# Tracked bomb disposal robot

**Who and why**
- We are a service company that deals with suspect packages and old ordnance.
- Crews need a remote robot to inspect, lift and disrupt a device while they stay away.
- We build and repair our own equipment: 60 robots a year.

**Getting there**
- Passes a 500 mm aisle. Chassis up to 1,000 mm long (the arm may overhang), stowed height up to 650 mm.
- 64 kg ready to run, for a two-person lift.
- 6 km/h on the flat, stairs of 35° with 180 mm risers, 50 mm ground clearance.
- A tow point that takes 900 N.

**Handling**
- Reaches 1.0 m ahead of the chassis and 1.4 m above the floor.
- Carries 8 kg at full stretch and 20 kg drawn in.
- Grips objects up to 200 mm wide.
- Holds and fires a disruptor with a 25.4 mm barrel.

**Seeing and control**
- Views ahead, astern, of the gripper, along the disruptor, and all round from above.
- Works with our operator sets: 900 MHz data, 2.4 GHz video, and a tether as backup.
- One stop control removes drive and firing power. A raised load must not fall.

**Power and service**
- 24 V, matching the lead-acid chargers in our vans.
- 2 hours per charge on a mission that is mostly standing and looking.
- Battery changed in the field without tools, even if the arm has died in its travelling position.
- Works in rain and mud.

**Cost and making**
- Mid-priced: a robot may be lost on a job, but a failed mission costs more.
- Our trade is general machining and sheet-metal work. At this volume we can pay for a few simple moulds, but not for casting or stamping dies.

The designer's answer:

## What 8 kg at arm's length does to a narrow robot

Stairs size the tracks, and the stretched arm sizes everything else. I budget 72 kg: hull 15, drives 15, wheels and tracks 12, pack 6, electronics 3, turret 5, arm 13, mast 3. That is already 8 kg over the brief.

- **Stairs:** 72 × 9.81 × sin 35° = 405 N, or 24 N m a side at the track's 116.5 mm cord radius.
- **Turning on the spot**, friction 0.8: 706 × 0.8 × 0.61 / 4 = 86 N m. Over 362 mm between tracks this asks 28 N m a side.
- **Arm level, 8 kg held 1,275 mm from the shoulder:** 100 N m from the load and 68 from the arm (6, 5 and 2 kg at 0.21, 0.72 and 1.05 m), so 168 N m.

## Layout

| Choice | Taken | Alternative, and why it loses |
|---|---|---|
| Stairs | One track a side, 610 mm between end axles | Short tracks with driven flippers: two more drives on an overweight robot. Nosings lie 180 / sin 35° = 314 mm apart, so 610 rests on two of them for nearly all of the climb |
| Turret | 51 mm behind the front axle | Mid-hull: reach beyond the tracks falls from 1,124 to 870 mm |
| Shoulder drive | Worm gear | Linear actuator: a 200° swing passes its dead centre |
| Battery | Two 12 V, 8 Ah lead-acid blocks | Lithium is lighter, but doesn't suit the vans' chargers |

The arm folds back over the deck. Its links are 415 and 500 mm, with 390 mm from wrist to finger tips. Motors and mast sit aft as counterweight.

## Driving a track without teeth

Each side has a 500 W, 160 rpm gearmotor with a spring brake, rated 30 N m and 60 at peak. One chain runs to the rear axle and another from there to the middle axle. The track turns the front wheel.

Plain rubber tyres pull the track by friction, so no tooth pitch has to match. With 600 N in each run, 180° of wrap and wet friction of 0.3, the rear tyre passes 1,200 × (2.57 − 1) / (2.57 + 1) = 527 N. Peak torque asks 60 / 0.114 = 526 N. There is no margin at peak, and the friction is assumed, so track tension must be kept up and the wet pull tested before release. Turning on the spot asks less: 28 / 0.114 = 246 N.

At peak the chain pulls 60 / 0.0274 = 2,190 N, a quarter of an 06B chain's 8.9 kN breaking load. Front and middle axles slide 5 mm each way under jack screws: the front tensions the track, the middle its chain. A step edge can push the belt up 34 mm before an acetal skid backs it.

## Holding the arm up

The shoulder and elbow motors lie tail to tail in the lower link, which is also the gear case.

| Joint | Needed, 8 kg level | Rated / peak | Reduction |
|---|---|---|---|
| Shoulder | 168 N m | 190 / 240 | 91 × 28 |
| Elbow | 95 N m | 128 / 180 | 74 × 28 |
| Wrist | 31 N m | 43 / 80 | 51 × 30 |

The shoulder motor supports its rating: 100 W × 0.72 × 0.45 / 0.162 rad/s = 200 N m. Worms with leads of 5.7° (shoulder and elbow) and 4.8° (wrist) don't lock surely when greased, so these three motors have spring brakes.

At 240 N m the worm thrusts 240 / 0.035 = 6.9 kN into a 51101 thrust bearing, backed by an 11 mm aluminium wall. I estimate about 220 MPa there, still to be tested. The cases' 6061-T6 yields at 240 MPa, too little for what holds up a load, so the carriers are 7075-T6, at 460 / 220 = 2.1 times.

The shoulder shaft is held by an anchor and an 8 mm plunger pin at 50 mm radius: 4.8 kN, or 95 MPa in shear. With the mast raised first, pulling the pin lets a dead arm be lifted 28° and pinned again. That raises the link's centreline 325 × tan 28° = 173 mm over the pack. The pack must rise 147 mm to pass the rails, which leaves about 25 mm over its handle for the hand. The lift also tips the forearm 28° nose-down, so the controller stows the claw in line with it: bent far down, it would strike the floor.

The turret's 17 × 70 reduction gives 50 N m. That turns the stretched, loaded arm on cross slopes up to 17° (50 / 168). Its worm has the wrist's lead of 4.8°, which isn't trusted, so this motor has a spring brake too, lest a stopped arm swing downhill. Even without friction, 50 N m at the turret asks only 50 / (17 × 70) = 0.04 N m of it. The brake adds 14 mm, which pass the deck frame with 12 mm to spare as the front deck is lowered and end 27 mm above the contactor.

The joints can drive the claw into the floor, so the controller works out its height from their angles and stops it at a level floor.

## Gripping and looking

Claw roll has 10 N m, enough for 8 kg held 127 mm off its axis. Its gears don't lock, so such a load can swing down once the power is cut: this motor needs a spring brake too, its room in the roll unit to be checked. An M6 screw pulls a nut whose pins swing two fingers through 66°, and guide links keep the tips parallel. The opening is 250 mm. At the nut's rated 1,900 N, each tip presses at least 144 N before pivot losses. With rubber friction of 0.6 the pair holds 173 N: enough for 8 kg, but 20 kg needs the 2,800 N peak, which gives 255 N. The screw then holds without power. Wet, at the tyres' 0.3, the peak holds only 127 N of the 196 N that 20 kg weighs, and drops it. Here the need is missed: the finger tips need lips that reach under such loads, their shape to be worked out and tested.

Pan has 1.3 N m and turns about an upright axis. Tilt has 1 N m; a 1 kg camera 20 mm off its axis needs 0.2.

## Materials and making

| Pieces | Material | Process and what it asks |
|---|---|---|
| Hull, decks | 5052-H32 | Laser, brake, welding; 4 mm tub, 6 mm sides |
| Link and wrist cases | 6061-T6 | Milled; cases split on the mid-plane so cutters reach the cavity |
| Forearm plates, fingers, roll spindle, worm carriers | 7075-T6 | Milled; spindle turned first |
| Joint shafts | 42CrMo4 | Turned, milled, journals ground |
| Worms | 16MnCr5 | Turned, case-hardened, journals ground |
| Turret worm wheel | Phosphor bronze | Turned and hobbed |
| Wheel cores | PA6-GF30 | Injection-moulded; 4 mm walls, 1.5° draft on the drum |
| Tyres, tracks | Natural rubber | Compression-moulded; tracks over an aramid belt that fixes their length |
| Skids | Acetal | Milled |

At 360 wheels and 120 tracks a year, only these running-gear pieces earn moulds. Motors, bearings, chains, arm worm wheels, slip rings, cameras and radios are bought.

## Power, stop and cables

The stop button breaks the contactor's coil circuit. Tracks and arm lose power and their brakes fall in; the firing supply sits behind the same button. The firing output also has an arming relay.

The arm's loom lies outside, with clamped loops at shoulder and elbow, and comes off by its plugs and the firing terminal. Slip rings feed the endlessly turning claw and camera head.

## Assembly and service

1. Weld and coat the hull. Fit axles, motors and chains, then the electronics.
2. Build turret and mast on their separate decks, and screw these down. Add the rails and the battery pack.
3. Close the link's case round two bench-meshed worm drives. Add forearm, claw and tool bracket.
4. Fit the anti-flip bar, skids and wheels, run on the tracks and tension them.

Two thumb screws free the battery pack, which lifts out by its handle.

## Check against the brief

The model below still lacks four changes, which hold up its release: the finger tips' lips, the claw roll's brake, the tilt sensor with its limits, and the saving of 8 kg.

| Target | Verdict |
|---|---|
| 500 mm aisle; 1,000 mm long | Met: 438 wide; about 895 with the anti-flip bar stowed |
| Stowed height 650 mm | Met: about 570, mast lowered and folded |
| 64 kg | **Missed:** estimated 72. 8 kg must come out of hull, wheels, tracks and arm, a fifth of their 40 kg; the drive motors have little to spare (30 N m at 6 km/h takes 430 of their 500 W) and balance the stretched arm. The savings, and the stability they cost ahead and to the side, have to be worked out |
| 6 km/h | Met: 160 rpm at 116.5 mm gives 7.0 |
| 35° stairs | Torque suffices; grip and balance to be tested. The lowered bar catches a backward tip after about 17° |
| Clearance 50 mm | Met: 65 under the motor screws |
| Tow point 900 N | Eye bolt: 900 × 18.5 / 10 = 1.7 kN, 46 MPa in M8. Welded frame to be tested |
| Reach 1.0 m ahead, 1.4 m up | Met: 1.12 and 1.61 |
| 8 kg stretched | **Met only within 50° of ahead, on level ground.** Straight ahead, arm and load overturn with 168 − 21 × 9.81 × 0.051 = 158 N m about the front axle, against at least 59 × 9.81 × 0.305 = 176 from the rest, whose centre lies aft of mid-hull. At 50° they do so over the side with 87 against 119. At 90° the arm and load overturn with 126 N m about the cleats' edge, 205 mm out, against 119 from the other 59 kg, so the controller limits the shoulder to 110 N m beyond 50°. A braked shoulder draws no current to read this from, so the controller works it out from the load weighed in lifting and the joint angles. On slopes the need is missed: a tilt sensor must tighten both limits, and cap the moment ahead too when facing downhill; by how much has to be worked out |
| 20 kg drawn in | Within 50° of ahead, with lower link upright and claw hanging, the elbow needs 123 of its rated 128 N m. That is too close on estimated masses to count as met: the arm has to be weighed and the lift tried. Further round, the shoulder's 110 N m limit forbids this pose. A level claw would overload the wrist's rating. Grip suffices only when dry, to be tested; **wet, it is missed** |
| 200 mm grip | Met: 250 |
| 25.4 mm disruptor | Fits two slit clamps; recoil to be tested |
| Five views; radios and tether | Met in provision: five cameras, both radios, tether socket; link with the operator sets to be tested |
| Stop, load held | Provided by contactor and brakes, the turret's included, except at the claw's roll, where a load held off the axis can swing down; to be tested |
| 24 V, 2 hours | Voltage met. Cameras, radios and turret lamps take 32 W, or 64 of 192 Wh; endurance to be tested. At the tracks' full 52 A the pack lasts 9 minutes at best |
| Battery change without tools | Thumb screws and release pin need none; with a dead arm it depends on the claw travelling in line with the forearm, and the hand room is to be tested |
| Rain and mud | Gaskets and shaft seals fitted; to be tested |
| 60 a year, few moulds | Met: moulds only for wheel cores, tyres and tracks |
| Mid price | Not costed: prices of the bought parts, moulds and shop hours have to be added up before release |

The weak spots are mass, side stability, the worm carriers' thrust wall and wet track grip. A wider chassis would steady the arm, but leave less than today's 31 mm a side in the aisle. Would the buyer accept heavy loads only within 50° of ahead, with the tracks turning the robot for the rest?

design.py (build123d, millimetres) builds the pieces and their assembly, and ends with product, the parts list, where each made piece names the folder of its shop programs. Its other words: bodies: what moves as one, the first standing still; joins: how the copies of a body hold; joints: a tree, each at 0 in the pose drawn; stops: copies that meet at the end of a range; loops: pins that close a linkage; couples: gears, screws, belts and cables; rolls: how it runs on the floor; order: each copy with the way it comes from, and how far; show: about six seconds of the product at work; along: threaded on before the wire is fixed; yearly: how many are made in a year; spec: the ratings, loads, sizes and flows of such a product; drives: what moves each axis; tools: tool points with their payload; harnesses: wires and cables with their ends, holds and runs, cut to length. Part 1 of 6:

FILE: design.py
import math
from collections import defaultdict
from contextlib import contextmanager
from dataclasses import dataclass

from build123d import *


# ---------------------------------------------------------------- axes
CHAIN_PITCH = 9.525  # ISO 606 06B
AXLE_SPAN, AXLE_Z = 32 * CHAIN_PITCH, 130
AXLES = (-AXLE_SPAN, 0, AXLE_SPAN)
FIXED_AXLE, *SLIDING_AXLES = AXLES
TURRET_X, SHOULDER_Z = 254, 305
LINK_LENGTH, LINK_RISE = 415, 10.5
FOREARM_RISE = 36
WRIST_U, WRIST_V = 500, 10  # along and above the forearm, from the elbow
WRIST_BEND, CLAW_LENGTH = 71, 390
CLAW_DROP, CLAW_SIDE = 10, 55  # the roll axis lies under the wrist axis and left of the forearm
MAST_X, MAST_Y, FOLD_Z, TILT_Z = -336, 60, 365, 732

# ---------------------------------------------------------------- shop standards
LEAD_IN = 0.5
EDGE_BREAK = 0.3  # of the milled edges that a hand meets; they are drawn sharp
JOURNAL, SMALL_JOURNAL = 0.01, 0.006  # interference of a bearing on its journal (m5) and in its housing (N7)
BOND_GAP = 0.02  # play of a bearing ring that no press tool reaches: it slides home by hand, with a releasable retaining compound
DRAWN_CUP = 0.03  # interference of a needle bearing in aluminium (R6)
DOWEL_HOLE, PIVOT_HOLE, BUSH_HOLE = 4.98, 5.1, 8  # reamed; a 5 m6 pin is pressed into the first, with retaining compound
DOWEL, DOWEL_LENGTH, DOWEL_SEAT = 6, 10, 5.98  # ISO 2338 m6 in a reamed hole
DOWEL_SLIP = 6.04  # reamed; these holes slide over a pair of dowels whose distance is up to 0.03 off theirs
TIGHT = 0.04  # interference across the flats of a pressed square or hexagon
CLEAR = {2.5: 2.9, 3: 3.4, 4: 4.5, 5: 5.5, 6: 6.6, 8: 9, 10: 11}  # ISO 273, medium
PITCH = {2.5: 0.45, 3: 0.5, 4: 0.7, 5: 0.8, 6: 1, 8: 1.25, 10: 1.5, 12: 1.5}
BEARINGS = {"6004": (20, 42, 12), "6801": (12, 21, 5), "6803": (17, 26, 5), "6806": (30, 42, 7), "6904": (20, 37, 9), "6905": (25, 42, 9),
            "7201B": (12, 32, 10), "7203B": (17, 40, 12), "51100": (10, 24, 9), "51101": (12, 26, 9), "HK1010": (10, 14, 10), "HK1210": (12, 16, 10),
            "QJ1824": (120, 150, 16)}  # ISO 15, ISO 104, ISO 3245: bore, outside, width

# ---------------------------------------------------------------- hull
HULL_REAR, HULL_FRONT, HULL_Y, BELLY_Z, HULL_CHAMFER = -375, 365, 137, 70, 28
PLATE, SKIN, SHEET = 6, 4, 2
DECK_Z, DECK_SEAM = 210, 40
FRAME, GASKET, SQUEEZED = 8, 3, 2  # the foam is squeezed by a third, down to spacers round the screws
SPACER = {5: 8, 8: 12}
WIPER, WIPER_GROOVE, WIPER_RIM = 1, 0.85, 7  # a joint seal: thickness, depth of its groove, width
INNER_Y, FLOOR_Z, UNDER_DECK = HULL_Y - PLATE, BELLY_Z + SKIN, DECK_Z - PLATE
WALL_TOP = UNDER_DECK - SQUEEZED - FRAME
TUB_BEND = 6
RIM_SIDE, RIM_END, CROSS_BAR = 20, 18, 36
DECK_SCREW_Y = 125
REAR_DECK_SCREWS = [(x, s * DECK_SCREW_Y) for x in (-364, -280, -170, -70, 28) for s in (-1, 1)]
FRONT_DECK_SCREWS = [(x, s * DECK_SCREW_Y) for x in (52, 160, 270) for s in (-1, 1)]
TOW_EYES = [(354, s * DECK_SCREW_Y) for s in (-1, 1)]
DECK_SCREWS = {5: REAR_DECK_SCREWS + FRONT_DECK_SCREWS, 8: TOW_EYES}
RAIL, RAIL_SLOT, RAIL_Y, RAIL_REAR, RAIL_FRONT = 25, 6.5, 107, -262, 326
RAIL_SCREWS = (-235, -20, 110, 300)
RAIL_CORE, RAIL_COUNTERBORE = 10, 10  # the screws' heads pass the slot's lips and bear on the core
SKID_TOP, SKID_BOTTOM, SKID_TAB, SKID_TAB_THICK, SKID_DEPTH = 102, 50, 150, 14, 68
SKID_SOLE, SKID_CROWN = 56, 33  # half lengths; the flanks clear the tyres at every setting of the sliding axles
SKID_SCREWS = [(x, z) for x in (-9, 9) for z in (116, 139)]
SHOE_X, SHOE_SCREW_Z, SHOE_SCREWS, SHOE_TRAVEL = -176, 179, (-8, 8), 6
CROSS_BEAMS = (-146, -1)  # their rear faces
LOOM_Y, LOOM_SILL = 100, 180  # the cable notches of the cross beams
FRONT_CAMERA_Z, FRONT_CAMERA_HOLE, FRONT_CAMERA_SCREWS = 125, 30.5, (-22, 22)
TETHER, VENT, TOOL_SOCKET = (-45, 178), (20, 178), (-12, 178)
PANEL_THREAD, LOOM_THREAD, BRANCH_THREAD, SMALL_GLAND = 16, 20, 12, 10  # of switches, sockets and the head's gland, all with a pitch of 1

# ---------------------------------------------------------------- running gear
TRACK_Y, TRACK_WIDTH, BELT = 181, 76, 5
TYRE_R, TYRE_WIDTH, RIM_R = 114, 54, 80
DRUM_R, TYRE_PRELOAD = 98, 0.5  # the taut belt squeezes the tyres
CORD, CORD_WIDTH = 1, 72
CLEATS, FIRST_CLEAT, CLEAT_FOOT, CLEAT_TOP, CLEAT_CROWN = 32, 41, 30, 20, 48
GROOVES = 5  # inside the belt, to a cleat
LUG_WIDTH, LUG_LENGTH, LUG_THICK, LUG_SLOT = 26, 40, 10.5, 12
WHEEL_BOLT_R, WHEEL_BOLTS, WEB_Z, CORE_WALL = 56, 5, 7, 4
CORE_FILLET = CORE_WALL / 2  # where drum and rim meet the web
WHEEL_PHASE = (0, 32, 37)  # of the bolt circles, rear to front
HUB_D, HUB_FLANGE, HUB_FLANGE_THICK = 34, 128, 8
AXLE_D, AXLE_COLLAR, AXLE_IN, AXLE_OUT = 20, 25, 93, 205
CARRIER_D, CARRIER_FLANGE, CARRIER_BOLT_R, CARRIER_IN, CARRIER_OUT = 50, 78, 32, 125, 165
OUTER_BEARING, HUB_IN = 146, 167
IDLER_FLANGE, IDLER_THICK, IDLER_TRAVEL = 94, 8, 10  # the front axles slide to tension the tracks, the middle ones to tension the axle chains
IDLER_SCREWS = [(x, y) for x in (-24, 24) for y in (-30, 30)]
JACK_X, JACK_THICK, JACK_LENGTH, JACK_FEET = -60, 10, 30, [(0, -12), (0, 12)]
KEY, KEY_LENGTH, KEY_DEPTH, KEYS_AT = 6, 25, 3.5, (109, 185)  # DIN 6885 A 6 x 6 x 25
CAP_THREAD, CAP_SHANK, CAP_RELIEF, CAP_RING_GAP = 8, 15, 3, 2.3
SPROCKET_TEETH, SPROCKET_HUB, CHAIN_PLATE, ROLLER, CHAIN_PIN, CHAIN_WIDTH = 18, 16, 8.2, 6.35, 3.28, 13.5  # ISO 606 06B
SPROCKET_R = CHAIN_PITCH / 2 / math.sin(math.pi / SPROCKET_TEETH)
MOTOR_CHAIN, TENSIONING, MOTOR_WASHER = 13 * CHAIN_PITCH, 4, 1.6
GEARBOX, GEARBOX_LENGTH, DRIVE_Y = 80, 76, 42
DRIVE_Z = FLOOR_Z + GEARBOX / 2
DRIVE_X = -AXLE_SPAN + math.sqrt(MOTOR_CHAIN ** 2 - (AXLE_Z - DRIVE_Z) ** 2)
DRIVE_FEET = [(x, y) for x in (-26, 26) for y in (-26, 26)]

# ---------------------------------------------------------------- anti-flip bar
FLIP_X, FLIP_Z, FLIP_Y, FLIP_LENGTH, FLIP_STOWED, FLIP_SWING = -410, 128, 94, 138, 105, 95
FLIP_ARM, FLIP_BAR, FLIP_WASHER = 8, 25, 1.6
FLIP_STOP_R, FLIP_LOCK_R, PLUNGER_THREAD, LOCK_PIN = 16, 30, 12, 6

# ---------------------------------------------------------------- battery and electrics
PACK_X, PACK_FLOOR, CRADLE_X, CRADLE_Y, CRADLE_LIP, CRADLE_FLANGE = -71.5, 88, 67.5, 79, 14, 18
BLOCK = (65, 151, 94)  # 12 V lead-acid block
PACK_PAD, CRADLE_WALL_X, CRADLE_LIP_Y, CLINCH_HOLE = 3, CRADLE_X - 6, CRADLE_Y - 10, 5.4
HATCH, HATCH_PLAY = (-141, 21, -76.3, 76.3), 0.6
HOLD_DOWNS, HOLD_DOWN_SCREWS, BLOCK_POST, LUG = (-18, 40), (-38, 24), 1, 1.5
LID = (-158, 37, -92, 92)
LID_Z = DECK_Z + SQUEEZED
LID_KNOBS = [(-149, 0), (29, 0)]
CRADLE_SCREWS = [(x, y) for x in (-45, 45) for y in (-68, 68)]
HANDLE_FEET = [(0, -55), (0, 55)]
PLUG_X, PLUG_Y, PLUG_Z, PLUG_SCREWS = 11, -40, 190, (-15, 15)
TRAY, TRAY_Z = (-355, -149, -90.5, 90.5), 156
PILLARS = [(x, y) for x in (-338, -157) for y in (-86.5, 86.5)]
BOARD, BOARD_THICK, BOARD_LIFT, CONTROL_X, MOTOR_BOARD_X = (96, 160), 1.6, 8, -303, -202
BOARD_HOLES = [(x, y) for x in (-43, 43) for y in (-75, 0, 75)]
AMPLIFIER_AT, AMPLIFIER_SCREWS = (98, 0), [(x, y) for x in (-28, 28) for y in (-40, 40)]
CONTACTOR_AT, CONTACTOR_SCREWS = (98, -70), [(-28, 0), (28, 0)]
FLOOR_CLIP, DECK_POST = (170, 62), (76, 66)
CONSOLE, CONSOLE_HEIGHT, BOX_WALL = (-372, -220, -60, 15), 48, 3
CONSOLE_SCREWS = [(x, y) for x in (-347, -227) for y in (-53, 8)]
CONSOLE_WELL = (-338, -236, -52, 7)
STOP_X, SWITCH_X, SWITCH_Z = -255, -312, 26
RADIO_AT, VIDEO_AT, RADIO_SCREWS = (-339, -35), (-259, -42), (-20, 20)
WHIP_AT, WHIP_LENGTH = (-23, -13), 230
SPEAKER_BOX, SPEAKER_HEIGHT = (44, 132, -20, 70), 46
SPEAKER_SCREWS = [(66, -13), (125, 25), (51, 63)]
SPEAKER_X, SPEAKER_Z, SPEAKER_LEAD = 84, 22, (84, 30)
MAST_GLAND = (-292, 78)

# ---------------------------------------------------------------- turret
DISC_R, DISC_Z, DISC_TOP = 92, DECK_Z + 1, 221
SLEW_BORE, SLEW_SHOULDER, SLEW_SEAL, SLEW_RECESS = 100, 125, 140, 122
RING_Z, RING_BOLT_R, RING_BOLTS, SLEW_WHEEL_BOLT_R = 182, 84, 8, 55
RING_RELIEF, WHEEL_RELIEF = 0.2, 0.5  # the ring stays off the deck and the wheel off the hub's end, so that their screws clamp the bearing
TURRET_MOTOR_HEADING = 233
TURRET_SWING = 130  # to each side
SLEW_OVERRUN, SLEW_GROOVE, SLEW_GROOVE_DEPTH = 3, 11, 6  # the stop groove under the disc
CHEEK_R, RIGHT_CHEEK, LEFT_CHEEK, CHEEK_FOOT, CHEEK_FOOT_HEIGHT = 39, 52, 12, 32, 12
CHEEK_BASE = DISC_TOP - SHOULDER_Z
CHEEK_GROOVE = 1.5  # both cheeks stand in one groove, which keeps their bores in line
RIGHT_CHEEK_SCREWS = [(-26, -71), (26, -71), (-18, -36), (18, -36)]
LEFT_CHEEK_SCREWS = [(-26, 50), (26, 50)]
ARM_SOCKET_AT, BOOT_LENGTH = (0, 39), 24
ANCHOR_THICK, ANCHOR_R, ANCHOR_RIM, ANCHOR_JOURNAL = 16, 50, 9, 19
RELEASE_PIN, RELEASE_SWING = 8, 28
LAMP_SCREWS = (-52, -8)

# ---------------------------------------------------------------- worm drives
CARRIER_HALF, CARRIER_WINDOW, MOTOR_PLATE, JOINT_BEARING_Z, SQUARE_LENGTH = 23, 17.5, 6, 16, 10
SHIM, BRAKE_LENGTH, SENSOR_THICK, SENSOR_RIM = 0.5, 14, 5, 8


@dataclass(frozen=True)
class WormSet:
    """A single-start worm stage. X runs along the worm toward its motor, Y from the worm to the wheel's centre."""
    module: float
    teeth: int
    pitch_r: float  # of the worm
    width: float  # of the wheel
    thread: float  # half the threaded length
    far: str  # a needle bearing behind a thrust bearing, and where that begins
    thrust: str
    far_x: float
    near: str  # an angular-contact bearing, and where it begins
    near_x: float
    half: float  # of the carrier's motor end
    cheek: float  # how far the carrier's sides reach toward the wheel
    wall: float  # the thickness of the carrier's far end, which takes the thrust
    brow: float  # how far that wall reaches toward the wheel
    back: tuple  # how far the carrier reaches away from the wheel: at that wall, and short of the motor end
    fixings: tuple
    dowels: tuple
    motor_d: float
    motor_bolt_r: float
    pilot: float
    shaft: float
    key: float

    @property
    def wheel_r(self):
        return self.module * self.teeth / 2

    @property
    def lead(self):
        return math.pi * self.module

    @property
    def gap(self):
        """Between the worm's flanks at the pitch line, with its share of the backlash."""
        return self.lead / 2 + 0.02 * self.module

    @property
    def lead_angle(self):
        return math.degrees(math.atan(self.module / (2 * self.pitch_r)))

    @property
    def wheel_lead(self):
        return 2 * math.pi * self.wheel_r / math.tan(math.radians(self.lead_angle))

    @property
    def shift(self):
        """The profile shift that keeps the centres round."""
        return round(self.teeth / 2 * (1 - 1 / math.cos(math.radians(self.lead_angle))), 3)

    @property
    def centres(self):
        return self.pitch_r + self.wheel_r

    @property
    def face(self):
        return self.near_x + BEARINGS[self.near][2] + SHIM

    @property
    def abutment(self):
        return -self.far_x - BEARINGS[self.thrust][2]

    @property
    def end(self):
        return self.abutment - BEARINGS[self.far][2]

    @property
    def heel(self):
        return self.abutment - self.wall

    @property
    def plate_screws(self):
        return [(y * (self.half - 4.5), z * (CARRIER_HALF - 4.5)) for y in (-1, 1) for z in (-1, 1)]


# The shoulder's peak is 6.9 kN along its worm and 2.6 kN across each end: static safety 2.2 on the 51101, 2.3 on the HK1210, 1.8 on the 7203B.
ARM_SET = WormSet(2.5, 28, 12.5, 20, 15, "HK1210", "51101", 18, "7203B", 31, 23, 14, 11, 19, (12, 20), (-11, 2, 15), (-21, 25), 42, 17, 25, 10, 3)
TURRET_SET = WormSet(2, 70, 12, 18, 20, "HK1210", "51101", 24, "7203B", 43, 23, 9, 10, 11, (11, 11), (-20, 0, 20), (-10, 10), 42, 17, 25, 10, 3)
WRIST_SET = WormSet(1.5, 30, 9, 14, 10, "HK1010", "51100", 17, "7201B", 22, 18.5, 8, 10, 13, (13, 13), (-8, 6), (-19, 16), 32, 13.5, 18, 6, 2)
WORM_SLANT = 14  # to the lower link
ARM_SHAFT, ARM_HEX, ARM_SQUARE = 25, 30, (20, 3.5)
WRIST_SHAFT, WRIST_HEX, WRIST_SQUARE = 20, 25, (16, 2.8)
SENSOR_SCREW = (38, 0)

# ---------------------------------------------------------------- lower link: x from the shoulder, y up
LINK_HALF, ARM_HALF = 27, 28
LINK_EDGE = [(-43, 47, 34), (-43, -10, 30), (-26, -72, 10), (50, -66, 20), (190, -27, 150), (270, -27, 150), (400, -43, 60),
             (458, -43, 36), (458, 10, 30), (441, 72, 10), (365, 66, 20), (275, 39, 150), (200, 39, 150)]
LINK_ROOM = [(-39.5, 43.5, 30), (-39.5, -10, 26), (-23, -68, 4.5), (50, -62.5, 16), (190, -23.5, 150), (270, -23.5, 150), (400, -39.5, 56),
             (454.5, -39.5, 32), (454.5, 10, 26), (438, 68, 4.5), (365, 62.5, 16), (275, 35.5, 150), (200, 35.5, 150)]
LINK_SCREWS = [(27, 38.5), (80, 37), (135, 35), (186, 33.5), (226, 33.5), (197, -22), (226, -21.5), (255, -21.5), (348, -30.5), (376, -34), (72, 10), (343, -10)]
GREASE_PLUGS, GREASE_PLUG_Z = [(38, 44), (66, 43)], 12  # x, and the height of the spot face
LINK_CLIPS = [(105, 0), (300, -14)]

# ---------------------------------------------------------------- forearm: x from the elbow, y up
FOREARM_PLATE = 12
FOREARM_EDGE = [(-44, 3, 6), (-28, -30, 14), (17, -43, 25), (94, -8, 60), (155, 18, 60), (190, 19, 80), (291, 0, 100), (400, -12, 100),
                (450, -12, 5), (450, 16, 5), (312, 24, 40), (262, 51, 30), (165, 52), (10, 56, 15), (-12, 50, 10)]
BRIDGE = (150, 258, 27, 50)
ELBOW_GAP, ELBOW_SCREWS, ELBOW_SCREW_SEAT = 0.6, (-21, 21), -28
ELBOW_RELIEF = 0.3  # over the shaft's ends, so that plates and caps bear on its shoulders alone
BRIDGE_SCREWS = [(160, 38), (186, 38), (248, 38)]
KEEL_SCREWS = [(358, 7), (398, 4), (438, 2)]
ACCESSORY_HOLES = [(12, 43), (25, -29), (120, 41), (120, 13)]  # M5, blanked by screws
FOREARM_CLIP, BRIDGE_CLIP, WRIST_CLIP = (118, 34), 205, (448, 32)
WRIST_EDGE = [(325, 64, 3), (325, 18, 6), (345, -12, 8), (452, -12, 9), (462, -21, 9), (542, -21, 24), (542, 64, 2)]
WRIST_ROOM = [(331, 60.5, 4.5), (331, 22, 4.5), (452, 22, 5), (452, -4, 5), (468, -16, 5), (537, -16, 19), (537, 60.5, 4.5)]
WRIST_SCREWS = [(350, 57), (338, 14), (536.5, 17), (474, -14)]
WRIST_SOCKET = (40, 13)
WRIST_BORE, WRIST_NUT = 7.5, 12  # M12 x 1
BRACKET, BRACKET_THICK = (195, 436, -4, 50), 26
BRACKET_KNOB, BRACKET_SCREW, TOOL_CLAMPS = (220, 30), (418, 5), (263, 308)
BARREL, BARREL_V, BARREL_OUT = 25.4, 13, 28  # a disruptor's 1 inch barrel, and its axis from the bracket's face
CLAMP_HALF, CLAMP_THICK, CLAMP_GAP, CLAMP_SCREW_OUT, CLAMP_FEET = 21, 18, 7, 48, (-11, 11)
TERMINAL_AT, TERMINAL_SCREWS = (217, 36), [(0, -9), (0, 9)]
HOOD, HOOD_STEP, HOOD_DEPTH = (320, 435, 10, 100), (398, 52), 39
HOOD_SCREWS, AIM_SCREWS = [(329, 19), (389, 19)], [(332, 74), (422, 74)]
AIM_KNOB, AIM_KNOB_D = (413, -17.5), 12  # it sets the lasers' range

# ---------------------------------------------------------------- roll unit and claw: x from the wrist
ROLL_R, ROLL_WALL, ROLL_IN, ROLL_OUT, ROLL_COVER, ROLL_END = 39, 6, 29, 78, 3, 120
ROLL_BOSS, NOSE_END, TENON = 14, 152, 2
ROLL_COVER_SCREWS = [(x, s * 36) for x in (8, 98) for s in (-1, 1)] + [(-36, 0)]
NOSE_SCREWS = [(s * 36, -CLAW_SIDE + z) for s in (-1, 1) for z in (-16, 16)]
ROLL_MODULE, ROLL_TEETH, ROLL_PINION, ROLL_GEAR_X, ROLL_FACE = 1, 42, 18, 106, 9
ROLL_MOTOR_Y = ROLL_MODULE * (ROLL_TEETH + ROLL_PINION) / 2 - CLAW_DROP
ROLL_MOTOR_X, ROLL_KEY = 99, 2
GEAR_COLLAR = 6.5
MOTOR_BRIDGE_SCREWS = [(26, -CLAW_SIDE + z) for z in (-17, 17)]
SMALL_MOTOR, SMALL_MOTOR_SCREWS = 24, (-9, 9)
SLIP_D, SLIP_LENGTH, SLIP_X = 12.5, 20, 34
SADDLE_SCREWS = [(SLIP_X + 10, -CLAW_DROP + y) for y in (-12, 12)]
CLAW_CAMERA_X, CLAW_CAMERA_SCREWS, CLAW_CAMERA_LEAD = 84, (-24, 24), -14
PALM_FLAT, PALM_THICK, SPINDLE_HEAD, SPINDLE_END = 12, 4, 46, 178
PALM_SCREWS = [(x, y) for x in (162, 172) for y in (-15.5, 15.5)]
FINGER_ROOT, FINGER_SPAN, GUIDE_OFFSET = (200, 29), (126, -17), (-11, 23)
FINGER_BOW, FINGER_THICK, TIP_HALF, GRIP_PAD = 11, 8, 15, 3
TIP_HEEL, TIP_FORK, TIP_GAP = 308, 338, FINGER_THICK + 0.3
LEVER, LEVER_ANGLE = 18, 33  # of the nut's pin about the finger's root
NUT_THROW = LEVER * math.tan(math.radians(LEVER_ANGLE))
JAW_SCREW, JAW_SCREW_LENGTH, NUT_HALF, BUSH_COLLAR = 6, 76, 6, 11  # M6 lead screw
JAW_TRAVEL = round(2 * NUT_THROW, 1)
RUNNER, RUNNER_SPAN = 9, (-9, 17)  # the nut's runners in the palm plates' slots

# ---------------------------------------------------------------- mast and head
MAST_BASE, KNUCKLE, FOLD_SWING, FOLD_STOP_R, FOLD_WASHER = 22, 20, 66, 14, 1
FOLD_PLUNGER, FOLD_PIN, FOLD_REACH = 10, 5, 17
MAST_FEET = [(x, y) for x in (-13, 13) for y in (-13, 13)]
OUTER_TUBE, INNER_TUBE, TUBE_WALL = 32, 25, 2
OUTER_SPAN, INNER_SPAN, COLLAR_SPAN, KNUCKLE_SPAN = (394, 531), (422, 582), (518, 550), (389, 420)
COLLAR_R, COLLAR_SLIT, COLLAR_STEP = 21, 2, 533
MAST_TRAVEL, MAST_STOP_Z, COLLAR_SCREWS, COLLAR_SCREW_X = (-20, 70), 542, (525, 543), -25
MIC_X, MIC_SPAN, MIC_ARM_Z = 63, (495, 562), 500
REAR_PLATE_SCREWS, REAR_CAMERA_Z, REAR_CAMERA_SCREWS = (300, 325), 402, (-12, 12)
AERIAL_X, AERIAL_OUT, AERIAL_SCREWS = -12, 20, (278, 294)
HEAD_Z, HEAD_FLOOR, HEAD_SHELF, HEAD_TOP = 604, 617, 668, 754
HEAD_X, HEAD_RIGHT, HEAD_ARM, HEAD_LEFT = 20, -49, 36, 80
HEAD_COVER_SCREWS = [(-45, 609), (-45.5, 663), (74, 609), (39.5, 692), (58, 750)]
RETAINER_SCREWS, HEAD_LEAD = [(0, -22), (0, 22)], (11, 634)
PAN_MODULE, PAN_TEETH, PAN_PINION, PAN_FACE, PAN_SET_SCREW = 0.8, 36, 24, 6, 18.5
PAN_CENTRES = PAN_MODULE * (PAN_TEETH + PAN_PINION) / 2
HEAD_MOTOR_THICK, HEAD_MOTOR_SCREWS = 22, [(-4, 9), (26, -9)]
SHELL, SHELL_WALL, SHELL_REAR, SHELL_FRONT, CAMERA_NOSE = 64, 3, -50, 44, 70
TRUNNION_BOLT_R, MOTOR_BORE = 13, 6.05
TILT_RANGE, TILT_STOP_R, TRUNNION_FLANGE = (-45, 90), 21, 54
SPIGOT_STUB, SPIGOT_SCREW_Z, CAMERA_GASKET = 40, 576, 1.2

# ---------------------------------------------------------------- materials and finishes
AL, AL_SHEET, AL_HARD, AL_PROFILE = "aluminium 6061-T6", "aluminium 5052-H32", "aluminium 7075-T6", "aluminium 6063-T6"
STAINLESS, SHAFT_STEEL, WORM_STEEL = "stainless steel 303", "alloy steel 42CrMo4", "case-hardening steel 16MnCr5"
BRONZE, BRASS, ACETAL = "phosphor bronze", "brass C360", "acetal (POM)"
POWDER, ANODISED, RUBBER, PLASTIC = "black paint", "black anodised", "black rubber", "black plastic"


# ================================================================ sketches and features
def polar(r, degrees, about=(0, 0)):
    return about[0] + r * math.cos(math.radians(degrees)), about[1] + r * math.sin(math.radians(degrees))


def bolt_circle(r, count, first=0, about=(0, 0)):
    return [polar(r, first + 360 * k / count, about) for k in range(count)]


def shifted(points, dx, dy=0):
    return [(p[0] + dx, p[1] + dy, *p[2:]) for p in points]


def outline(*corners):
    """A closed sketch through corners (x, y) or (x, y, fillet radius)."""
    turning = sum(a[0] * b[1] - a[1] * b[0] for a, b in zip(corners, corners[1:] + corners[:1]))
    with BuildSketch(mode=Mode.PRIVATE) as sketch:
        Polygon(*[c[:2] for c in corners][::1 if turning > 0 else -1], align=None)
        for x, y, radius in (c for c in corners if len(c) > 2 and c[2]):
            fillet(sketch.vertices().sort_by_distance((x, y, 0))[0], radius)
    return sketch.sketch


def rectangle(x0, x1, y0, y1, radius=0):
    return outline((x0, y0, radius), (x1, y0, radius), (x1, y1, radius), (x0, y1, radius))


def circles(d, centres=((0, 0),)):
    with BuildSketch(mode=Mode.PRIVATE) as sketch, Locations(*centres):
        Circle(d / 2)
    return sketch.sketch


def slots(length, width, centres, angle=0):
    with BuildSketch(mode=Mode.PRIVATE) as sketch, Locations(*centres):
        SlotCenterToCenter(length, width, rotation=angle)
    return sketch.sketch


def arc_slot(r, start, swing, width, about=(0, 0)):
    with BuildSketch(mode=Mode.PRIVATE) as sketch:
        SlotArc(Edge.make_three_point_arc(*(polar(r, start + swing * k / 2, about) for k in range(3))), width)
    return sketch.sketch


def hexagon(across_flats):
    return outline(*bolt_circle(across_flats / math.sqrt(3), 6))


def square(side, radius=0):
    return rectangle(-side / 2, side / 2, -side / 2, side / 2, radius)


def arch(r, foot, heading=270, about=(0, 0)):
    """A half circle with straight sides that run a length of foot along heading."""
    with BuildSketch(mode=Mode.PRIVATE) as sketch, Locations(Pos(*about) * Rot(0, 0, heading)):
        Circle(r)
        Rectangle(foot, 2 * r, align=(Align.MIN, Align.CENTER))
    return sketch.sketch


def around(room, radius, *islands):
    """What a cutter of this radius can reach of a room with bosses in it."""
    with BuildSketch(mode=Mode.PRIVATE) as reach:
        add(room)
        offset(amount=-radius)
        for d, centres in islands:
            with Locations(*centres):
                Circle(d / 2 + radius, mode=Mode.SUBTRACT)
    with BuildSketch(mode=Mode.PRIVATE) as swept:
        add(reach.faces().sort_by(SortBy.AREA)[-1])
        offset(amount=radius)
    return swept.sketch


def gear(module, teeth):
    """Involute teeth of 20 degrees with a backlash of 0.08 module, the first on +X."""
    pitch_r = module * teeth / 2
    base, root, tip = pitch_r * math.cos(math.radians(20)), pitch_r - 1.25 * module, pitch_r + module

    def half(r):
        involute = lambda radius: math.tan(a := math.acos(min(base / radius, 1))) - a
        return math.degrees((math.pi / 2 - 0.08) / teeth + involute(pitch_r) - involute(r))

    low = max(base, root + 0.2 * module)
    foot = half(low) + math.degrees(0.2 * module / root) * (low > base)  # the hob's corner
    flank = (low, 0.6 * low + 0.4 * tip, tip)
    edges = []
    for at in (360 * k / teeth for k in range(teeth)):
        for side in (-1, 1):
            edges.append(Edge.make_three_point_arc(*(polar(r, at + side * half(r)) for r in flank)))
            edges.append(Edge.make_line(polar(root, at + side * foot), polar(low, at + side * half(low))))
        edges.append(Edge.make_three_point_arc(*(polar(tip, at + side * half(tip)) for side in (-1, 0, 1))))
        edges.append(Edge.make_line(polar(root, at + foot), polar(root, at + 360 / teeth - foot)))
    return Face(Wire.combine(edges)[0])


def station(axis, at):
    """The sketch plane across an axis. Its coordinates are (x, y) across z, (y, z) across x and (x, z) across y."""
    return {"z": Plane.XY.offset(at), "x": Plane.YZ.offset(at), "y": Plane.XZ.offset(-at)}[axis]


def heading_of(axis, start, end):
    return Vector(*(math.copysign(axis == a, end - start) for a in "xyz"))


def pad(sketch, start, end, axis="z", mode=Mode.ADD):
    extrude(station(axis, start) * sketch, amount=abs(end - start), dir=heading_of(axis, start, end), mode=mode)


def pocket(sketch, start, end, axis="z"):
    pad(sketch, start, end, axis, Mode.SUBTRACT)


def revolved(*profile):
    """Revolves a profile of (diameter, z) or (diameter, z, fillet radius) about Z."""
    revolve(Plane.XZ * outline(*((p[0] / 2, *p[1:]) for p in profile)), Axis.Z)


def sleeve(outside, bore, start, end, edge=LEAD_IN):
    """A ring or rod along Z with broken edges."""
    inside = [(bore + 2 * edge, end), (bore, end - edge), (bore, start + edge), (bore + 2 * edge, start)] if bore else [(0, end), (0, start)]
    revolved(*dict.fromkeys([(outside - 2 * edge, start), (outside, start + edge), (outside, end - edge), (outside - 2 * edge, end), *inside]))


def mouths(centres, mouth, floor, axis):
    return Locations(*(Plane(station(axis, mouth).from_local_coords(c), z_dir=heading_of(axis, floor, mouth)) for c in centres))


def holes(d, centres, mouth, floor, axis="z"):
    """Plain holes; at a thread's major diameter, they are tapped right through."""
    with mouths(centres, mouth, floor, axis):
        Cylinder(d / 2, abs(floor - mouth), align=(Align.CENTER, Align.CENTER, Align.MAX), mode=Mode.SUBTRACT)


def tapped(size, centres, mouth, floor, axis="z"):
    """Blind tapped holes; the core hole runs two pitches further."""
    holes(size, centres, mouth, floor, axis)
    holes(size - PITCH[size], centres, mouth, floor + math.copysign(2 * PITCH[size], floor - mouth), axis)


def countersunk(size, centres, mouth, floor, axis="z"):
    """For ISO 10642 heads."""
    with mouths(centres, mouth, floor, axis):
        Cone(0, 1.12 * size + 0.05, 1.12 * size + 0.05, align=(Align.CENTER, Align.CENTER, Align.MAX), mode=Mode.SUBTRACT)
    holes(CLEAR[size], centres, mouth, floor, axis)


def seats(d, centres, mouth, floor, axis="z"):
    """H7 bores with a lead-in."""
    with mouths(centres, mouth, floor, axis):
        Cone(d / 2 - LEAD_IN, d / 2 + LEAD_IN, 2 * LEAD_IN, align=(Align.CENTER, Align.CENTER, Align.MAX), mode=Mode.SUBTRACT)
    holes(d, centres, mouth, floor, axis)


def journal_of(bearing):
    bore = BEARINGS[bearing][0]
    return bore + (JOURNAL if bore > 10 else SMALL_JOURNAL)


def seat_of(bearing):
    return BEARINGS[bearing][1] - (DRAWN_CUP if bearing.startswith("HK") else JOURNAL)


CENTRE = [(0, 0)]

# ================================================================ parts list
PIECES = {}


def name_of(function):
    return function.__name__.removeprefix("make_").replace("_", " ").capitalize()


def made(material, finish, **more):
    def listed(function):
        PIECES[name_of(function)] = {"folder": function.__name__.removeprefix("make_"), "material": material, "finish": finish, **more}
        return function
    return listed


def bought(what, finish, material=None, grams=None, **more):
    def listed(function):
        given = {"bought": what, "finish": finish, "material": material, "grams": grams, **more}
        PIECES[name_of(function)] = {k: v for k, v in given.items() if v is not None}
        return function
    return listed


def threads(size, centres, mouth, floor, axis="z", male=False, pitch=None):
    return [{"male": male, "d": size, "pitch": pitch or PITCH[size], "from": list(station(axis, mouth).from_local_coords(c)),
             "to": list(station(axis, floor).from_local_coords(c))} for c in centres]


# ================================================================ standard parts
BUTTON_HEAD = {3: 5.7, 4: 7.6, 5: 9.5, 6: 10.5, 8: 14}
SOCKET_HEAD = {2.5: 4.5, 3: 5.5, 4: 7, 5: 8.5, 6: 10, 8: 13}
HEX_HEAD = {5: (8, 3.5)}  # across flats, height
SCREW_NORMS = {"Cap screw": "ISO4762", "Button screw": "ISO7380", "Hex screw": "ISO4017", "Sunk screw": "ISO10642", "Set screw": "ISO4026"}


def make_cap_screw(size, length):
    with BuildPart() as screw:
        revolved((0, -length), (size, -length), (size, 0), (SOCKET_HEAD[size], 0), (SOCKET_HEAD[size], size), (0, size))
        pocket(hexagon(0.8 * size), size, size / 2)
    return screw.part


def make_button_screw(size, length):
    head, height = BUTTON_HEAD[size], 0.55 * size
    with BuildPart() as screw:
        revolved((0, -length), (size, -length), (size, 0), (head, 0), (0.9 * head, 0.4 * height), (0.8 * size, height), (0, height))
        pocket(hexagon(0.6 * size), height, height / 3)
    return screw.part


def make_hex_screw(size, length):
    across_flats, height = HEX_HEAD[size]
    with BuildPart() as screw:
        pad(circles(size), -length, 0)
        pad(hexagon(across_flats), 0, height)
    return screw.part


def make_sunk_screw(size, length):
    with BuildPart() as screw:
        revolved((0, -length), (size, -length), (size, -0.62 * size), (2.24 * size, 0), (0, 0))
        pocket(hexagon(0.6 * size), 0, -0.4 * size)
    return screw.part


def make_set_screw(size, length):
    with BuildPart() as screw:
        sleeve(size, 0, -length, 0, 0.1 * size)
        pocket(hexagon(size / 2), 0, -size / 2)
    return screw.part


def ring(outside, bore, height, edge=0):
    with BuildPart() as part:
        sleeve(outside, bore, 0, height, edge)
    return part.part


def nut(size, across_flats, height, collar=0):
    with BuildPart() as part:
        pad(hexagon(across_flats), 0, height)
        if collar:
            pad(circles(0.9 * across_flats), height, height + collar)
        holes(size, CENTRE, 0, height + collar)
    return part.part


def make_inner_ring(number):
    bore, outside, width = BEARINGS[number]
    return ring(bore + 0.32 * (outside - bore), bore, width)


def make_outer_ring(number):
    bore, outside, width = BEARINGS[number]
    return ring(outside, bore + 0.32 * (outside - bore) + 0.1, width)


def make_thrust_washer(number, play=0):
    """Half of a thrust ball bearing; the housing's washer has play round the shaft."""
    bore, outside, height = BEARINGS[number]
    return ring(outside, bore + play, height / 2 - 0.02)


def make_needle_bearing(number):
    bore, outside, width = BEARINGS[number]
    return ring(outside, bore + 0.05, width, 0.3)


@bought("ISO2338 6x10", "steel")
def make_dowel():
    return ring(DOWEL, 0, DOWEL_LENGTH, 0.6)


@bought("ISO7040 M5", "stainless steel")
def make_lock_nut_m5():
    return nut(5, 8, 4.7, 1.5)


@bought("ISO7040 M8", "stainless steel")
def make_lock_nut_m8():
    return nut(8, 13, 6.8, 2.4)


@bought("ISO4035 M12x1", "stainless steel")
def make_wrist_nut():
    return nut(WRIST_NUT, 18, 6)


@bought("NYLON M8", PLASTIC)
def make_nylon_washer():
    return ring(16, 8.4, FLIP_WASHER)


@bought("large washer DIN 9021 8.4 x 24 x 2", "stainless steel", "stainless steel", 6)
def make_large_washer():
    return ring(24, 8.4, 2)


@bought("hardened dowel pin ISO 8734, 5 m6 x 16", "steel", "bearing steel 100Cr6", 2.5)
def make_stop_pin():
    return ring(5 + SMALL_JOURNAL, 0, 16, LEAD_IN)


@bought("ISO2338 5x22", "steel")
def make_nut_pin():
    return ring(5, 0, 22, LEAD_IN)


def cable_gland(thread, bore):
    with BuildPart() as gland:
        revolved((0, -6), (thread, -6), (thread, 4), (thread + 3, 4), (thread + 3, 15, 3), (0, 15))
        pad(hexagon(thread + 3), 0, 3)
        holes(7, CENTRE, 5, -6)
        holes(bore, CENTRE, 15, 5)  # its seal, drawn shut
    return gland.part


@bought("cable gland M12 x 1.5, for 3 to 6.5 mm", PLASTIC, "PA6", 5, threads=threads(12, CENTRE, 0, -6, male=True))
def make_gland():
    return cable_gland(12, 4.8)


@bought("cable gland M10 x 1, for 3 to 5 mm", PLASTIC, "PA6", 4, threads=threads(SMALL_GLAND, CENTRE, 0, -6, male=True, pitch=1))
def make_small_gland():
    return cable_gland(SMALL_GLAND, 4)


def grommet(bore, hole=10, wall=4):
    with BuildPart() as part:
        revolved((bore, -wall), (hole + 0.6, -wall), (hole + 0.6, 0), (hole + 4, 0), (hole + 4, 0.9), (bore, 0.9))
    return part.part


@bought("push-in grommet for 3 mm cable and a 10 mm hole", RUBBER, "rubber EPDM", 1)
def make_small_grommet():
    return grommet(3.2, wall=7)


@bought("push-in grommet for 3.5 mm cable and a 7.5 mm hole", RUBBER, "rubber EPDM", 1)
def make_wrist_grommet():
    return grommet(3.8, WRIST_BORE)


def thumb_screw(size, length):
    """DIN 464."""
    with BuildPart() as screw:
        pad(circles(size), 0, -length)
        pad(circles(2 * size), 0, 1.5 * size)
        sleeve(4 * size, 0, 1.5 * size, 2 * size + 1.5)
    return screw.part


def plunger_body(thread, pin, reach):
    """Screwed in as deep as reach; its stroke is the pin's diameter."""
    top, bore = 6 + pin, pin + 0.1
    with BuildPart() as body:
        revolved((bore, -reach), (thread, -reach), (thread, 0), (thread + 4, 0), (thread + 4, top + 2), (bore, top + 2), (bore, top), (pin + 3, top), (pin + 3, 4), (bore, 4))
    return body.part


def plunger_pin(pin, reach):
    neck = 8.5 + pin
    with BuildPart() as part:
        revolved((0, -reach - pin), (pin - 1, -reach - pin), (pin, 0.5 - reach - pin), (pin, 4), (pin + 2.8, 4), (pin + 2.8, 6), (pin, 6),
                 (pin, neck), (12, neck), (10, 21), (20, 24), (20, 28), (0, 28))
    return part.part


CLIP_TAB, CLIP_HEIGHT, POST_HEIGHT = 10, 4.5, 18


def cable_clip(height, bore, size=4):
    """The cable runs along X, so high above the seat."""
    with BuildPart() as clip:
        pad(arch(4.5, height, about=(0, height)), -5, 5, "x")
        pad(arch(5, CLIP_TAB, about=(0, CLIP_TAB)), 0, 2)
        holes(bore, [(0, height)], -5, 5, "x")
        holes(CLEAR[size], [(0, CLIP_TAB)], 2, 0)
    return clip.part


@bought("P-clip for 6 mm cable", PLASTIC, "PA6", 1)
def make_cable_clip():
    return cable_clip(CLIP_HEIGHT, 5.8)


@bought("P-clip for 7 mm cable and an M5 screw", PLASTIC, "PA6", 1)
def make_turret_clip():
    return cable_clip(CLIP_HEIGHT, 7, 5)


@bought("P-clip for 4 mm cable", PLASTIC, "PA6", 1)
def make_small_clip():
    return cable_clip(CLIP_HEIGHT, 4.2)


@bought("stand-off clamp for 7 mm cable", PLASTIC, "PA6", 2)
def make_cable_post():
    return cable_clip(POST_HEIGHT, 7)


@bought("stand-off clamp for 6 mm cable", PLASTIC, "PA6", 2)
def make_elbow_post():
    return cable_clip(POST_HEIGHT, 5.8)


EDGE_CLIP_HEIGHT = 6


def edge_clip(bore):
    with BuildPart() as clip:
        pad(arch(4.8, EDGE_CLIP_HEIGHT + 8, about=(0, EDGE_CLIP_HEIGHT)), -4, 4, "x")
        pocket(rectangle(-SKIN / 2, SKIN / 2, -5, 5), 0, -8)
        holes(bore, [(0, EDGE_CLIP_HEIGHT)], -4, 4, "x")
    return clip.part


@bought("edge clip with steel claw, for 7 mm cable", PLASTIC, "PA6", 1)
def make_edge_clip():
    return edge_clip(7.5)


@bought("edge clip with steel claw, for 6 mm cable", PLASTIC, "PA6", 1)
def make_supply_edge_clip():
    return edge_clip(6)


@bought("edge clip with steel claw, for 4 mm cable", PLASTIC, "PA6", 1)
def make_small_edge_clip():
    return edge_clip(4.2)

# ================================================================ hull
def hull_profile(inset=0, radius=0):
    """The hull seen from the side, as (x, z), open at the top."""
    rear, front, belly = HULL_REAR + inset, HULL_FRONT - inset, BELLY_Z + inset
    leg = HULL_CHAMFER - inset * (1 - math.tan(math.radians(22.5)))
    return [(rear, WALL_TOP), (rear, belly + leg, radius), (rear + leg, belly, radius),
            (front - leg, belly, radius), (front, belly + leg, radius), (front, WALL_TOP)]


MOTOR_SLOTS = [(DRIVE_X + x, side * DRIVE_Y + y) for side in (-1, 1) for x, y in DRIVE_FEET]
FLOOR_TAPS = shifted(AMPLIFIER_SCREWS, *AMPLIFIER_AT) + shifted(CONTACTOR_SCREWS, *CONTACTOR_AT) + shifted([FLOOR_CLIP], 0, CLIP_TAB)
SLEW_STOP_HEADING = TURRET_MOTOR_HEADING - 180 + 180 / RING_BOLTS
RING_SCREWS = bolt_circle(RING_BOLT_R, RING_BOLTS, SLEW_STOP_HEADING)
SLEW_STOP, SUNK_RING_SCREWS = RING_SCREWS[:1], RING_SCREWS[1:]  # the first is a cap screw, whose head stops the turret both ways


@made(AL_SHEET, POWDER)
def make_tub():
    with BuildPart() as tub:
        pad(outline(*hull_profile(0, TUB_BEND + SKIN), *hull_profile(SKIN, TUB_BEND)[::-1]), -INNER_Y, INNER_Y, "y")
        pocket(slots(TENSIONING, CLEAR[6], MOTOR_SLOTS), BELLY_Z, FLOOR_Z)  # the motors slide to tension their chains
        holes(4, FLOOR_TAPS, BELLY_Z, FLOOR_Z)
        countersunk(4, PILLARS, BELLY_Z, FLOOR_Z)
        holes(FRONT_CAMERA_HOLE, [(0, FRONT_CAMERA_Z)], HULL_FRONT, HULL_FRONT - SKIN, "x")
        holes(4, [(y, FRONT_CAMERA_Z) for y in FRONT_CAMERA_SCREWS], HULL_FRONT, HULL_FRONT - SKIN, "x")
        holes(PANEL_THREAD, [TETHER, TOOL_SOCKET], HULL_REAR, HULL_REAR + SKIN, "x")
        holes(12, [VENT], HULL_REAR, HULL_REAR + SKIN, "x")
    return tub.part


@made(AL_SHEET, POWDER)
def make_hull_side():
    with BuildPart() as side:
        pad(outline(*hull_profile(0, TUB_BEND + SKIN)), 0, PLATE)
        holes(CARRIER_D + 0.4, [(FIXED_AXLE, AXLE_Z)], PLATE, 0)
        holes(5, bolt_circle(CARRIER_BOLT_R, 4, 45, (FIXED_AXLE, AXLE_Z)), PLATE, 0)
        pocket(slots(IDLER_TRAVEL, CARRIER_D + 0.4, [(x, AXLE_Z) for x in SLIDING_AXLES]), 0, PLATE)
        holes(5, [p for x in SLIDING_AXLES for p in shifted(IDLER_SCREWS + shifted(JACK_FEET, JACK_X), x, AXLE_Z)], PLATE, 0)
        holes(5, [p for s in (-1, 1) for p in shifted(SKID_SCREWS, s * AXLE_SPAN / 2)], PLATE, 0)
        pocket(slots(SHOE_TRAVEL, PLATE, [(SHOE_X + x, SHOE_SCREW_Z - SHOE_TRAVEL / 2) for x in SHOE_SCREWS], 90), 0, PLATE)
    return side.part


def deck_rim(thickness):
    pad(rectangle(HULL_REAR, HULL_FRONT, -HULL_Y, HULL_Y, 2), 0, thickness)
    for rear, front in ((HULL_REAR + RIM_END, DECK_SEAM - CROSS_BAR / 2), (DECK_SEAM + CROSS_BAR / 2, HULL_FRONT - RIM_END)):
        pocket(rectangle(rear, front, RIM_SIDE - HULL_Y, HULL_Y - RIM_SIDE, 8), 0, thickness)


@made(AL_SHEET, POWDER)
def make_deck_frame():
    with BuildPart() as frame:
        deck_rim(FRAME)
        for size, centres in DECK_SCREWS.items():
            holes(size, centres, FRAME, 0)
    return frame.part

@made("foam", "black foam")
def make_deck_gasket():  # closed-cell EPDM
    with BuildPart() as gasket:
        deck_rim(GASKET)
        for size, centres in DECK_SCREWS.items():
            holes(SPACER[size], centres, GASKET, 0)
    return gasket.part


@bought("spacer 5.3 x 8 x 2", "stainless steel", "stainless steel", 0.5)
def make_gasket_spacer():
    return ring(SPACER[5], 5.3, SQUEEZED)


@bought("spacer 8.4 x 12 x 2", "stainless steel", "stainless steel", 1)
def make_tow_eye_spacer():
    return ring(SPACER[8], 8.4, SQUEEZED)


@bought("membrane vent M12 x 1.5", PLASTIC, "PA6", 3, threads=threads(12, CENTRE, 0, -10, male=True))
def make_vent():  # lets the pack's gas out and keeps water out
    with BuildPart() as vent:
        revolved((7, -10), (12, -10), (12, 0), (16, 0), (16, 6, 2), (0, 6), (0, 3), (7, 3))
        pad(hexagon(16), 0, 3)
    return vent.part


@made(AL_SHEET, POWDER)
def make_cross_beam():  # on each side of the battery bay, notched for the looms
    with BuildPart() as beam:
        pad(rectangle(-INNER_Y, INNER_Y, LOOM_SILL - 10, WALL_TOP), 0, SKIN)
        for side in (-1, 1):
            pocket(rectangle(side * (LOOM_Y - 16), side * (LOOM_Y + 14), LOOM_SILL, WALL_TOP + 9, 3), 0, SKIN)
        holes(4, [(PLUG_Y + y, PLUG_Z - 12) for y in PLUG_SCREWS], SKIN, 0)
    return beam.part


def rail_taps(rear, front):
    return [(x, s * RAIL_Y) for x in RAIL_SCREWS if rear < x < front for s in (-1, 1)]


def hatch(thickness):
    """The cradle's walls run in two notches, which centre the pack before its plug enters."""
    pocket(rectangle(*HATCH, 3), 0, thickness)
    x, y = CRADLE_WALL_X + HATCH_PLAY, CRADLE_Y + HATCH_PLAY
    pocket(rectangle(PACK_X - x, PACK_X + x, -y, y), 0, thickness)


@made(AL_SHEET, POWDER)
def make_rear_deck():
    with BuildPart() as deck:
        pad(rectangle(HULL_REAR, DECK_SEAM - 0.5, -HULL_Y, HULL_Y, 2), 0, PLATE)
        hatch(PLATE)
        pocket(rectangle(*CONSOLE_WELL, 8), 0, PLATE)
        holes(CLEAR[5], REAR_DECK_SCREWS, PLATE, 0)
        holes(5, rail_taps(HULL_REAR, DECK_SEAM) + LID_KNOBS, PLATE, 0)
        holes(CLEAR[6], shifted(MAST_FEET, MAST_X, MAST_Y), PLATE, 0)
        countersunk(4, CONSOLE_SCREWS, 0, PLATE)
        holes(12, [MAST_GLAND], PLATE, 0)
    return deck.part


@made(AL_SHEET, POWDER)
def make_front_deck():
    with BuildPart() as deck:
        pad(rectangle(DECK_SEAM + 0.5, HULL_FRONT, -HULL_Y, HULL_Y, 2), 0, PLATE)
        holes(SLEW_SEAL, [(TURRET_X, 0)], PLATE, 0)
        countersunk(6, shifted(SUNK_RING_SCREWS, TURRET_X), PLATE, 0)
        holes(CLEAR[6], shifted(SLEW_STOP, TURRET_X), PLATE, 0)
        holes(CLEAR[5], FRONT_DECK_SCREWS, PLATE, 0)
        holes(CLEAR[8], TOW_EYES, PLATE, 0)
        holes(5, rail_taps(DECK_SEAM, HULL_FRONT), PLATE, 0)
        countersunk(4, SPEAKER_SCREWS, 0, PLATE)
        holes(18, [SPEAKER_LEAD], PLATE, 0)
        holes(4, [(DECK_POST[0], DECK_POST[1] - CLIP_TAB)], PLATE, 0)
    return deck.part


def rail_section():
    """A T-slot in each face of the square."""
    h, s, core = RAIL / 2, RAIL_SLOT / 2, RAIL_CORE / 2
    face = [(h, -h + 1), (h, -s), (h - 2, -s), (h - 2, -6.5), (h - 4, -6.5), (core, -3), (core, 3), (h - 4, 6.5), (h - 2, 6.5), (h - 2, s), (h, s), (h, h - 1)]
    return [(x * c - y * n, x * n + y * c) for c, n in ((1, 0), (0, 1), (-1, 0), (0, -1)) for x, y in face]


@made(AL_PROFILE, "aluminium")
def make_rail():
    with BuildPart() as rail:
        pad(outline(*rail_section()), RAIL_REAR, RAIL_FRONT, "x")
        centres = [(x, 0) for x in RAIL_SCREWS]
        holes(CLEAR[5], centres, RAIL / 2, -RAIL / 2)
        holes(RAIL_COUNTERBORE, centres, RAIL / 2, RAIL_CORE / 2)
    return rail.part


@bought("eye bolt M8 x 20, eye as DIN 580", "stainless steel", "stainless steel", 55, threads=threads(8, CENTRE, 0, -20, male=True))
def make_tow_eye():
    with BuildPart() as eye:
        revolved((0, -20), (8, -20), (8, 0), (20, 0), (20, 3), (12, 6), (0, 6))
        with Locations(Plane.XZ.shift_origin((0, 0, 18.5))):
            Torus(14, 4)
    return eye.part


@made(ACETAL, PLASTIC)
def make_skid():
    with BuildPart() as skid:
        pad(outline((-SKID_SOLE, SKID_BOTTOM, 4), (SKID_SOLE, SKID_BOTTOM, 4), (SKID_CROWN, SKID_TOP, 4), (-SKID_CROWN, SKID_TOP, 4)), 0, SKID_DEPTH)
        pad(outline((-30, SKID_TOP - 1), (30, SKID_TOP - 1), (30, SKID_TOP), (18, SKID_TOP, 9), (18, SKID_TAB, 6), (-18, SKID_TAB, 6),
                    (-18, SKID_TOP, 9), (-30, SKID_TOP)), 0, SKID_TAB_THICK)
        relief = SKID_BOTTOM + LUG_LENGTH + 1
        pocket(rectangle(-60, 60, SKID_BOTTOM, relief), 0, 18)  # the inner guide lugs pass here with the belt pressed against the sole
        pocket(outline((-43, SKID_BOTTOM + 12, 9), (43, SKID_BOTTOM + 12, 9), (29, relief, 9), (-29, relief, 9)), 0, SKID_DEPTH - 10)
        holes(CLEAR[5], SKID_SCREWS, SKID_TAB_THICK, 0)
    return skid.part


# ================================================================ running gear: z is the distance from the robot's middle plane
def bearing_housing(flange, thickness):
    seat, width = seat_of("6004"), BEARINGS["6004"][2]
    sleeve(CARRIER_D, 0, CARRIER_IN, CARRIER_OUT)
    sleeve(flange, 0, HULL_Y, HULL_Y + thickness)
    holes(36, CENTRE, CARRIER_IN, CARRIER_OUT)
    seats(seat, CENTRE, CARRIER_IN, CARRIER_IN + width)
    seats(seat, CENTRE, CARRIER_OUT, OUTER_BEARING)


@made(AL, ANODISED)
def make_axle_carrier():
    with BuildPart() as carrier:
        bearing_housing(CARRIER_FLANGE, PLATE)
        holes(CLEAR[5], bolt_circle(CARRIER_BOLT_R, 4, 45), HULL_Y + PLATE, HULL_Y)
    return carrier.part


def idler_blank():
    with BuildPart() as blank:
        bearing_housing(IDLER_FLANGE, IDLER_THICK)
    return blank.part


@made(AL, ANODISED)
def make_idler_carrier():  # of the front and middle axles; its flange covers the hull's slot at every setting
    blank = idler_blank()
    with BuildPart() as carrier:
        add(blank)
        pocket(slots(IDLER_TRAVEL, CLEAR[5], IDLER_SCREWS), HULL_Y, HULL_Y + IDLER_THICK)
    return carrier.part


@made(AL, ANODISED)
def make_jack_block():  # its screw pushes a carrier forward: the front one until each run of the track pulls 600 N, the middle one until the axle chain's lower run gives 6
    with BuildPart() as block:
        pad(rectangle(-7, 7, -18, 18, 2), 0, JACK_THICK)
        holes(CLEAR[5], JACK_FEET, JACK_THICK, 0)
        holes(5, [(0, JACK_THICK / 2)], 7, -7, "x")
    return block.part


@bought("ISO7089 M5", "stainless steel")
def make_idler_washer():
    return ring(10, 5.3, 1)


@made(STAINLESS, "stainless steel")
def make_bearing_spacer():  # the axle's end screw clamps the sprockets and both inner rings through it
    return ring(AXLE_COLLAR, AXLE_D + 0.2, OUTER_BEARING - CARRIER_IN - BEARINGS["6004"][2], 0.3)


def stub_axle(start, keys):
    with BuildPart() as axle:
        sleeve(journal_of("6004"), 0, start + 0.5, AXLE_OUT - CAP_RING_GAP)
        sleeve(AXLE_COLLAR, 0, OUTER_BEARING + BEARINGS["6004"][2], HUB_IN)
        pocket(slots(KEY_LENGTH - KEY, KEY, [(0, z) for z in keys], 90), AXLE_D / 2 - KEY_DEPTH, AXLE_D, "x")
        tapped(8, CENTRE, start, start + 17)
        tapped(CAP_THREAD, CENTRE, AXLE_OUT, AXLE_OUT - 18)
    return axle.part


CAP_SOCKET = threads(CAP_THREAD, CENTRE, AXLE_OUT - CAP_RING_GAP, AXLE_OUT - 18)


@made(STAINLESS, "stainless steel", threads=CAP_SOCKET)
def make_axle():
    return stub_axle(AXLE_IN, KEYS_AT)


@made(STAINLESS, "stainless steel", threads=CAP_SOCKET)
def make_idler_axle():
    return stub_axle(CARRIER_IN, KEYS_AT[1:])


@bought("parallel key DIN 6885 A 6 x 6 x 25", "steel", "steel", 7)
def make_key():
    with BuildPart() as key:
        pad(slots(KEY_LENGTH - KEY, KEY, CENTRE, 90), AXLE_D / 2 - KEY_DEPTH, AXLE_D / 2 - KEY_DEPTH + KEY, "x")
    return key.part


KEYWAY, KEYWAY_TOP = KEY + 0.04, AXLE_D / 2 + 2.8  # DIN 6885


def keyed_bore(start, end):
    seats(AXLE_D + 0.06, CENTRE, start, end)
    pocket(rectangle(0, KEYWAY_TOP, -KEYWAY / 2, KEYWAY / 2), start, end)


@bought("shaft seal 25 x 42 x 7", RUBBER, "rubber NBR", 10)
def make_axle_seal():
    with BuildPart() as seal:
        revolved((42.3, 0), (42.3, 7), (27, 7), (AXLE_COLLAR - 0.6, 4), (AXLE_COLLAR - 0.6, 3), (28, 3), (29, 5), (38, 5), (38, 0))
    return seal.part


@bought("sprocket 06B-1, 18 teeth, bore 20 with keyway, hub faced to 16", "blackened steel", "steel", 175)
def make_sprocket():
    with BuildPart() as sprocket:
        pad(circles(2 * SPROCKET_R + 4), -2.6, 2.6)
        holes(ROLLER + 0.2, bolt_circle(SPROCKET_R, SPROCKET_TEETH), 2.6, -2.6)
        pad(circles(2 * SPROCKET_R - CHAIN_PLATE), -6, 6)
        pad(circles(27), -SPROCKET_HUB / 2, SPROCKET_HUB / 2)
        keyed_bore(-SPROCKET_HUB / 2, SPROCKET_HUB / 2)
    return sprocket.part


@made(AL, "aluminium")
def make_axle_spacer():  # takes the place of the middle axle's second sprocket
    with BuildPart() as spacer:
        sleeve(32, 0, 1 - SPROCKET_HUB / 2, SPROCKET_HUB / 2 - 1)
        pad(circles(27), -SPROCKET_HUB / 2, SPROCKET_HUB / 2)
        keyed_bore(-SPROCKET_HUB / 2, SPROCKET_HUB / 2)
    return spacer.part


def chain(centres):
    """The link plates as two bands, with rollers and pins along the free runs"""
    rollers = [(k * CHAIN_PITCH, s * SPROCKET_R) for k in range(2, round(centres / CHAIN_PITCH) - 1) for s in (-1, 1)]
    with BuildPart() as part:
        for side in (-1, 1):
            pad(slots(centres, 2 * SPROCKET_R + CHAIN_PLATE, [(centres / 2, 0)]), side * 2.9, side * 5.5)
        pocket(slots(centres, 2 * SPROCKET_R - CHAIN_PLATE, [(centres / 2, 0)]), -5.5, 5.5)
        pad(circles(ROLLER, rollers), -2.9, 2.9)
        pad(circles(CHAIN_PIN, rollers), -CHAIN_WIDTH / 2, CHAIN_WIDTH / 2)
    return part.part


@bought("roller chain 06B-1, 82 links", "steel", "steel", 320)
def make_axle_chain():
    return chain(AXLE_SPAN)


@bought("roller chain 06B-1, 44 links", "steel", "steel", 170)
def make_motor_chain():
    return chain(MOTOR_CHAIN)
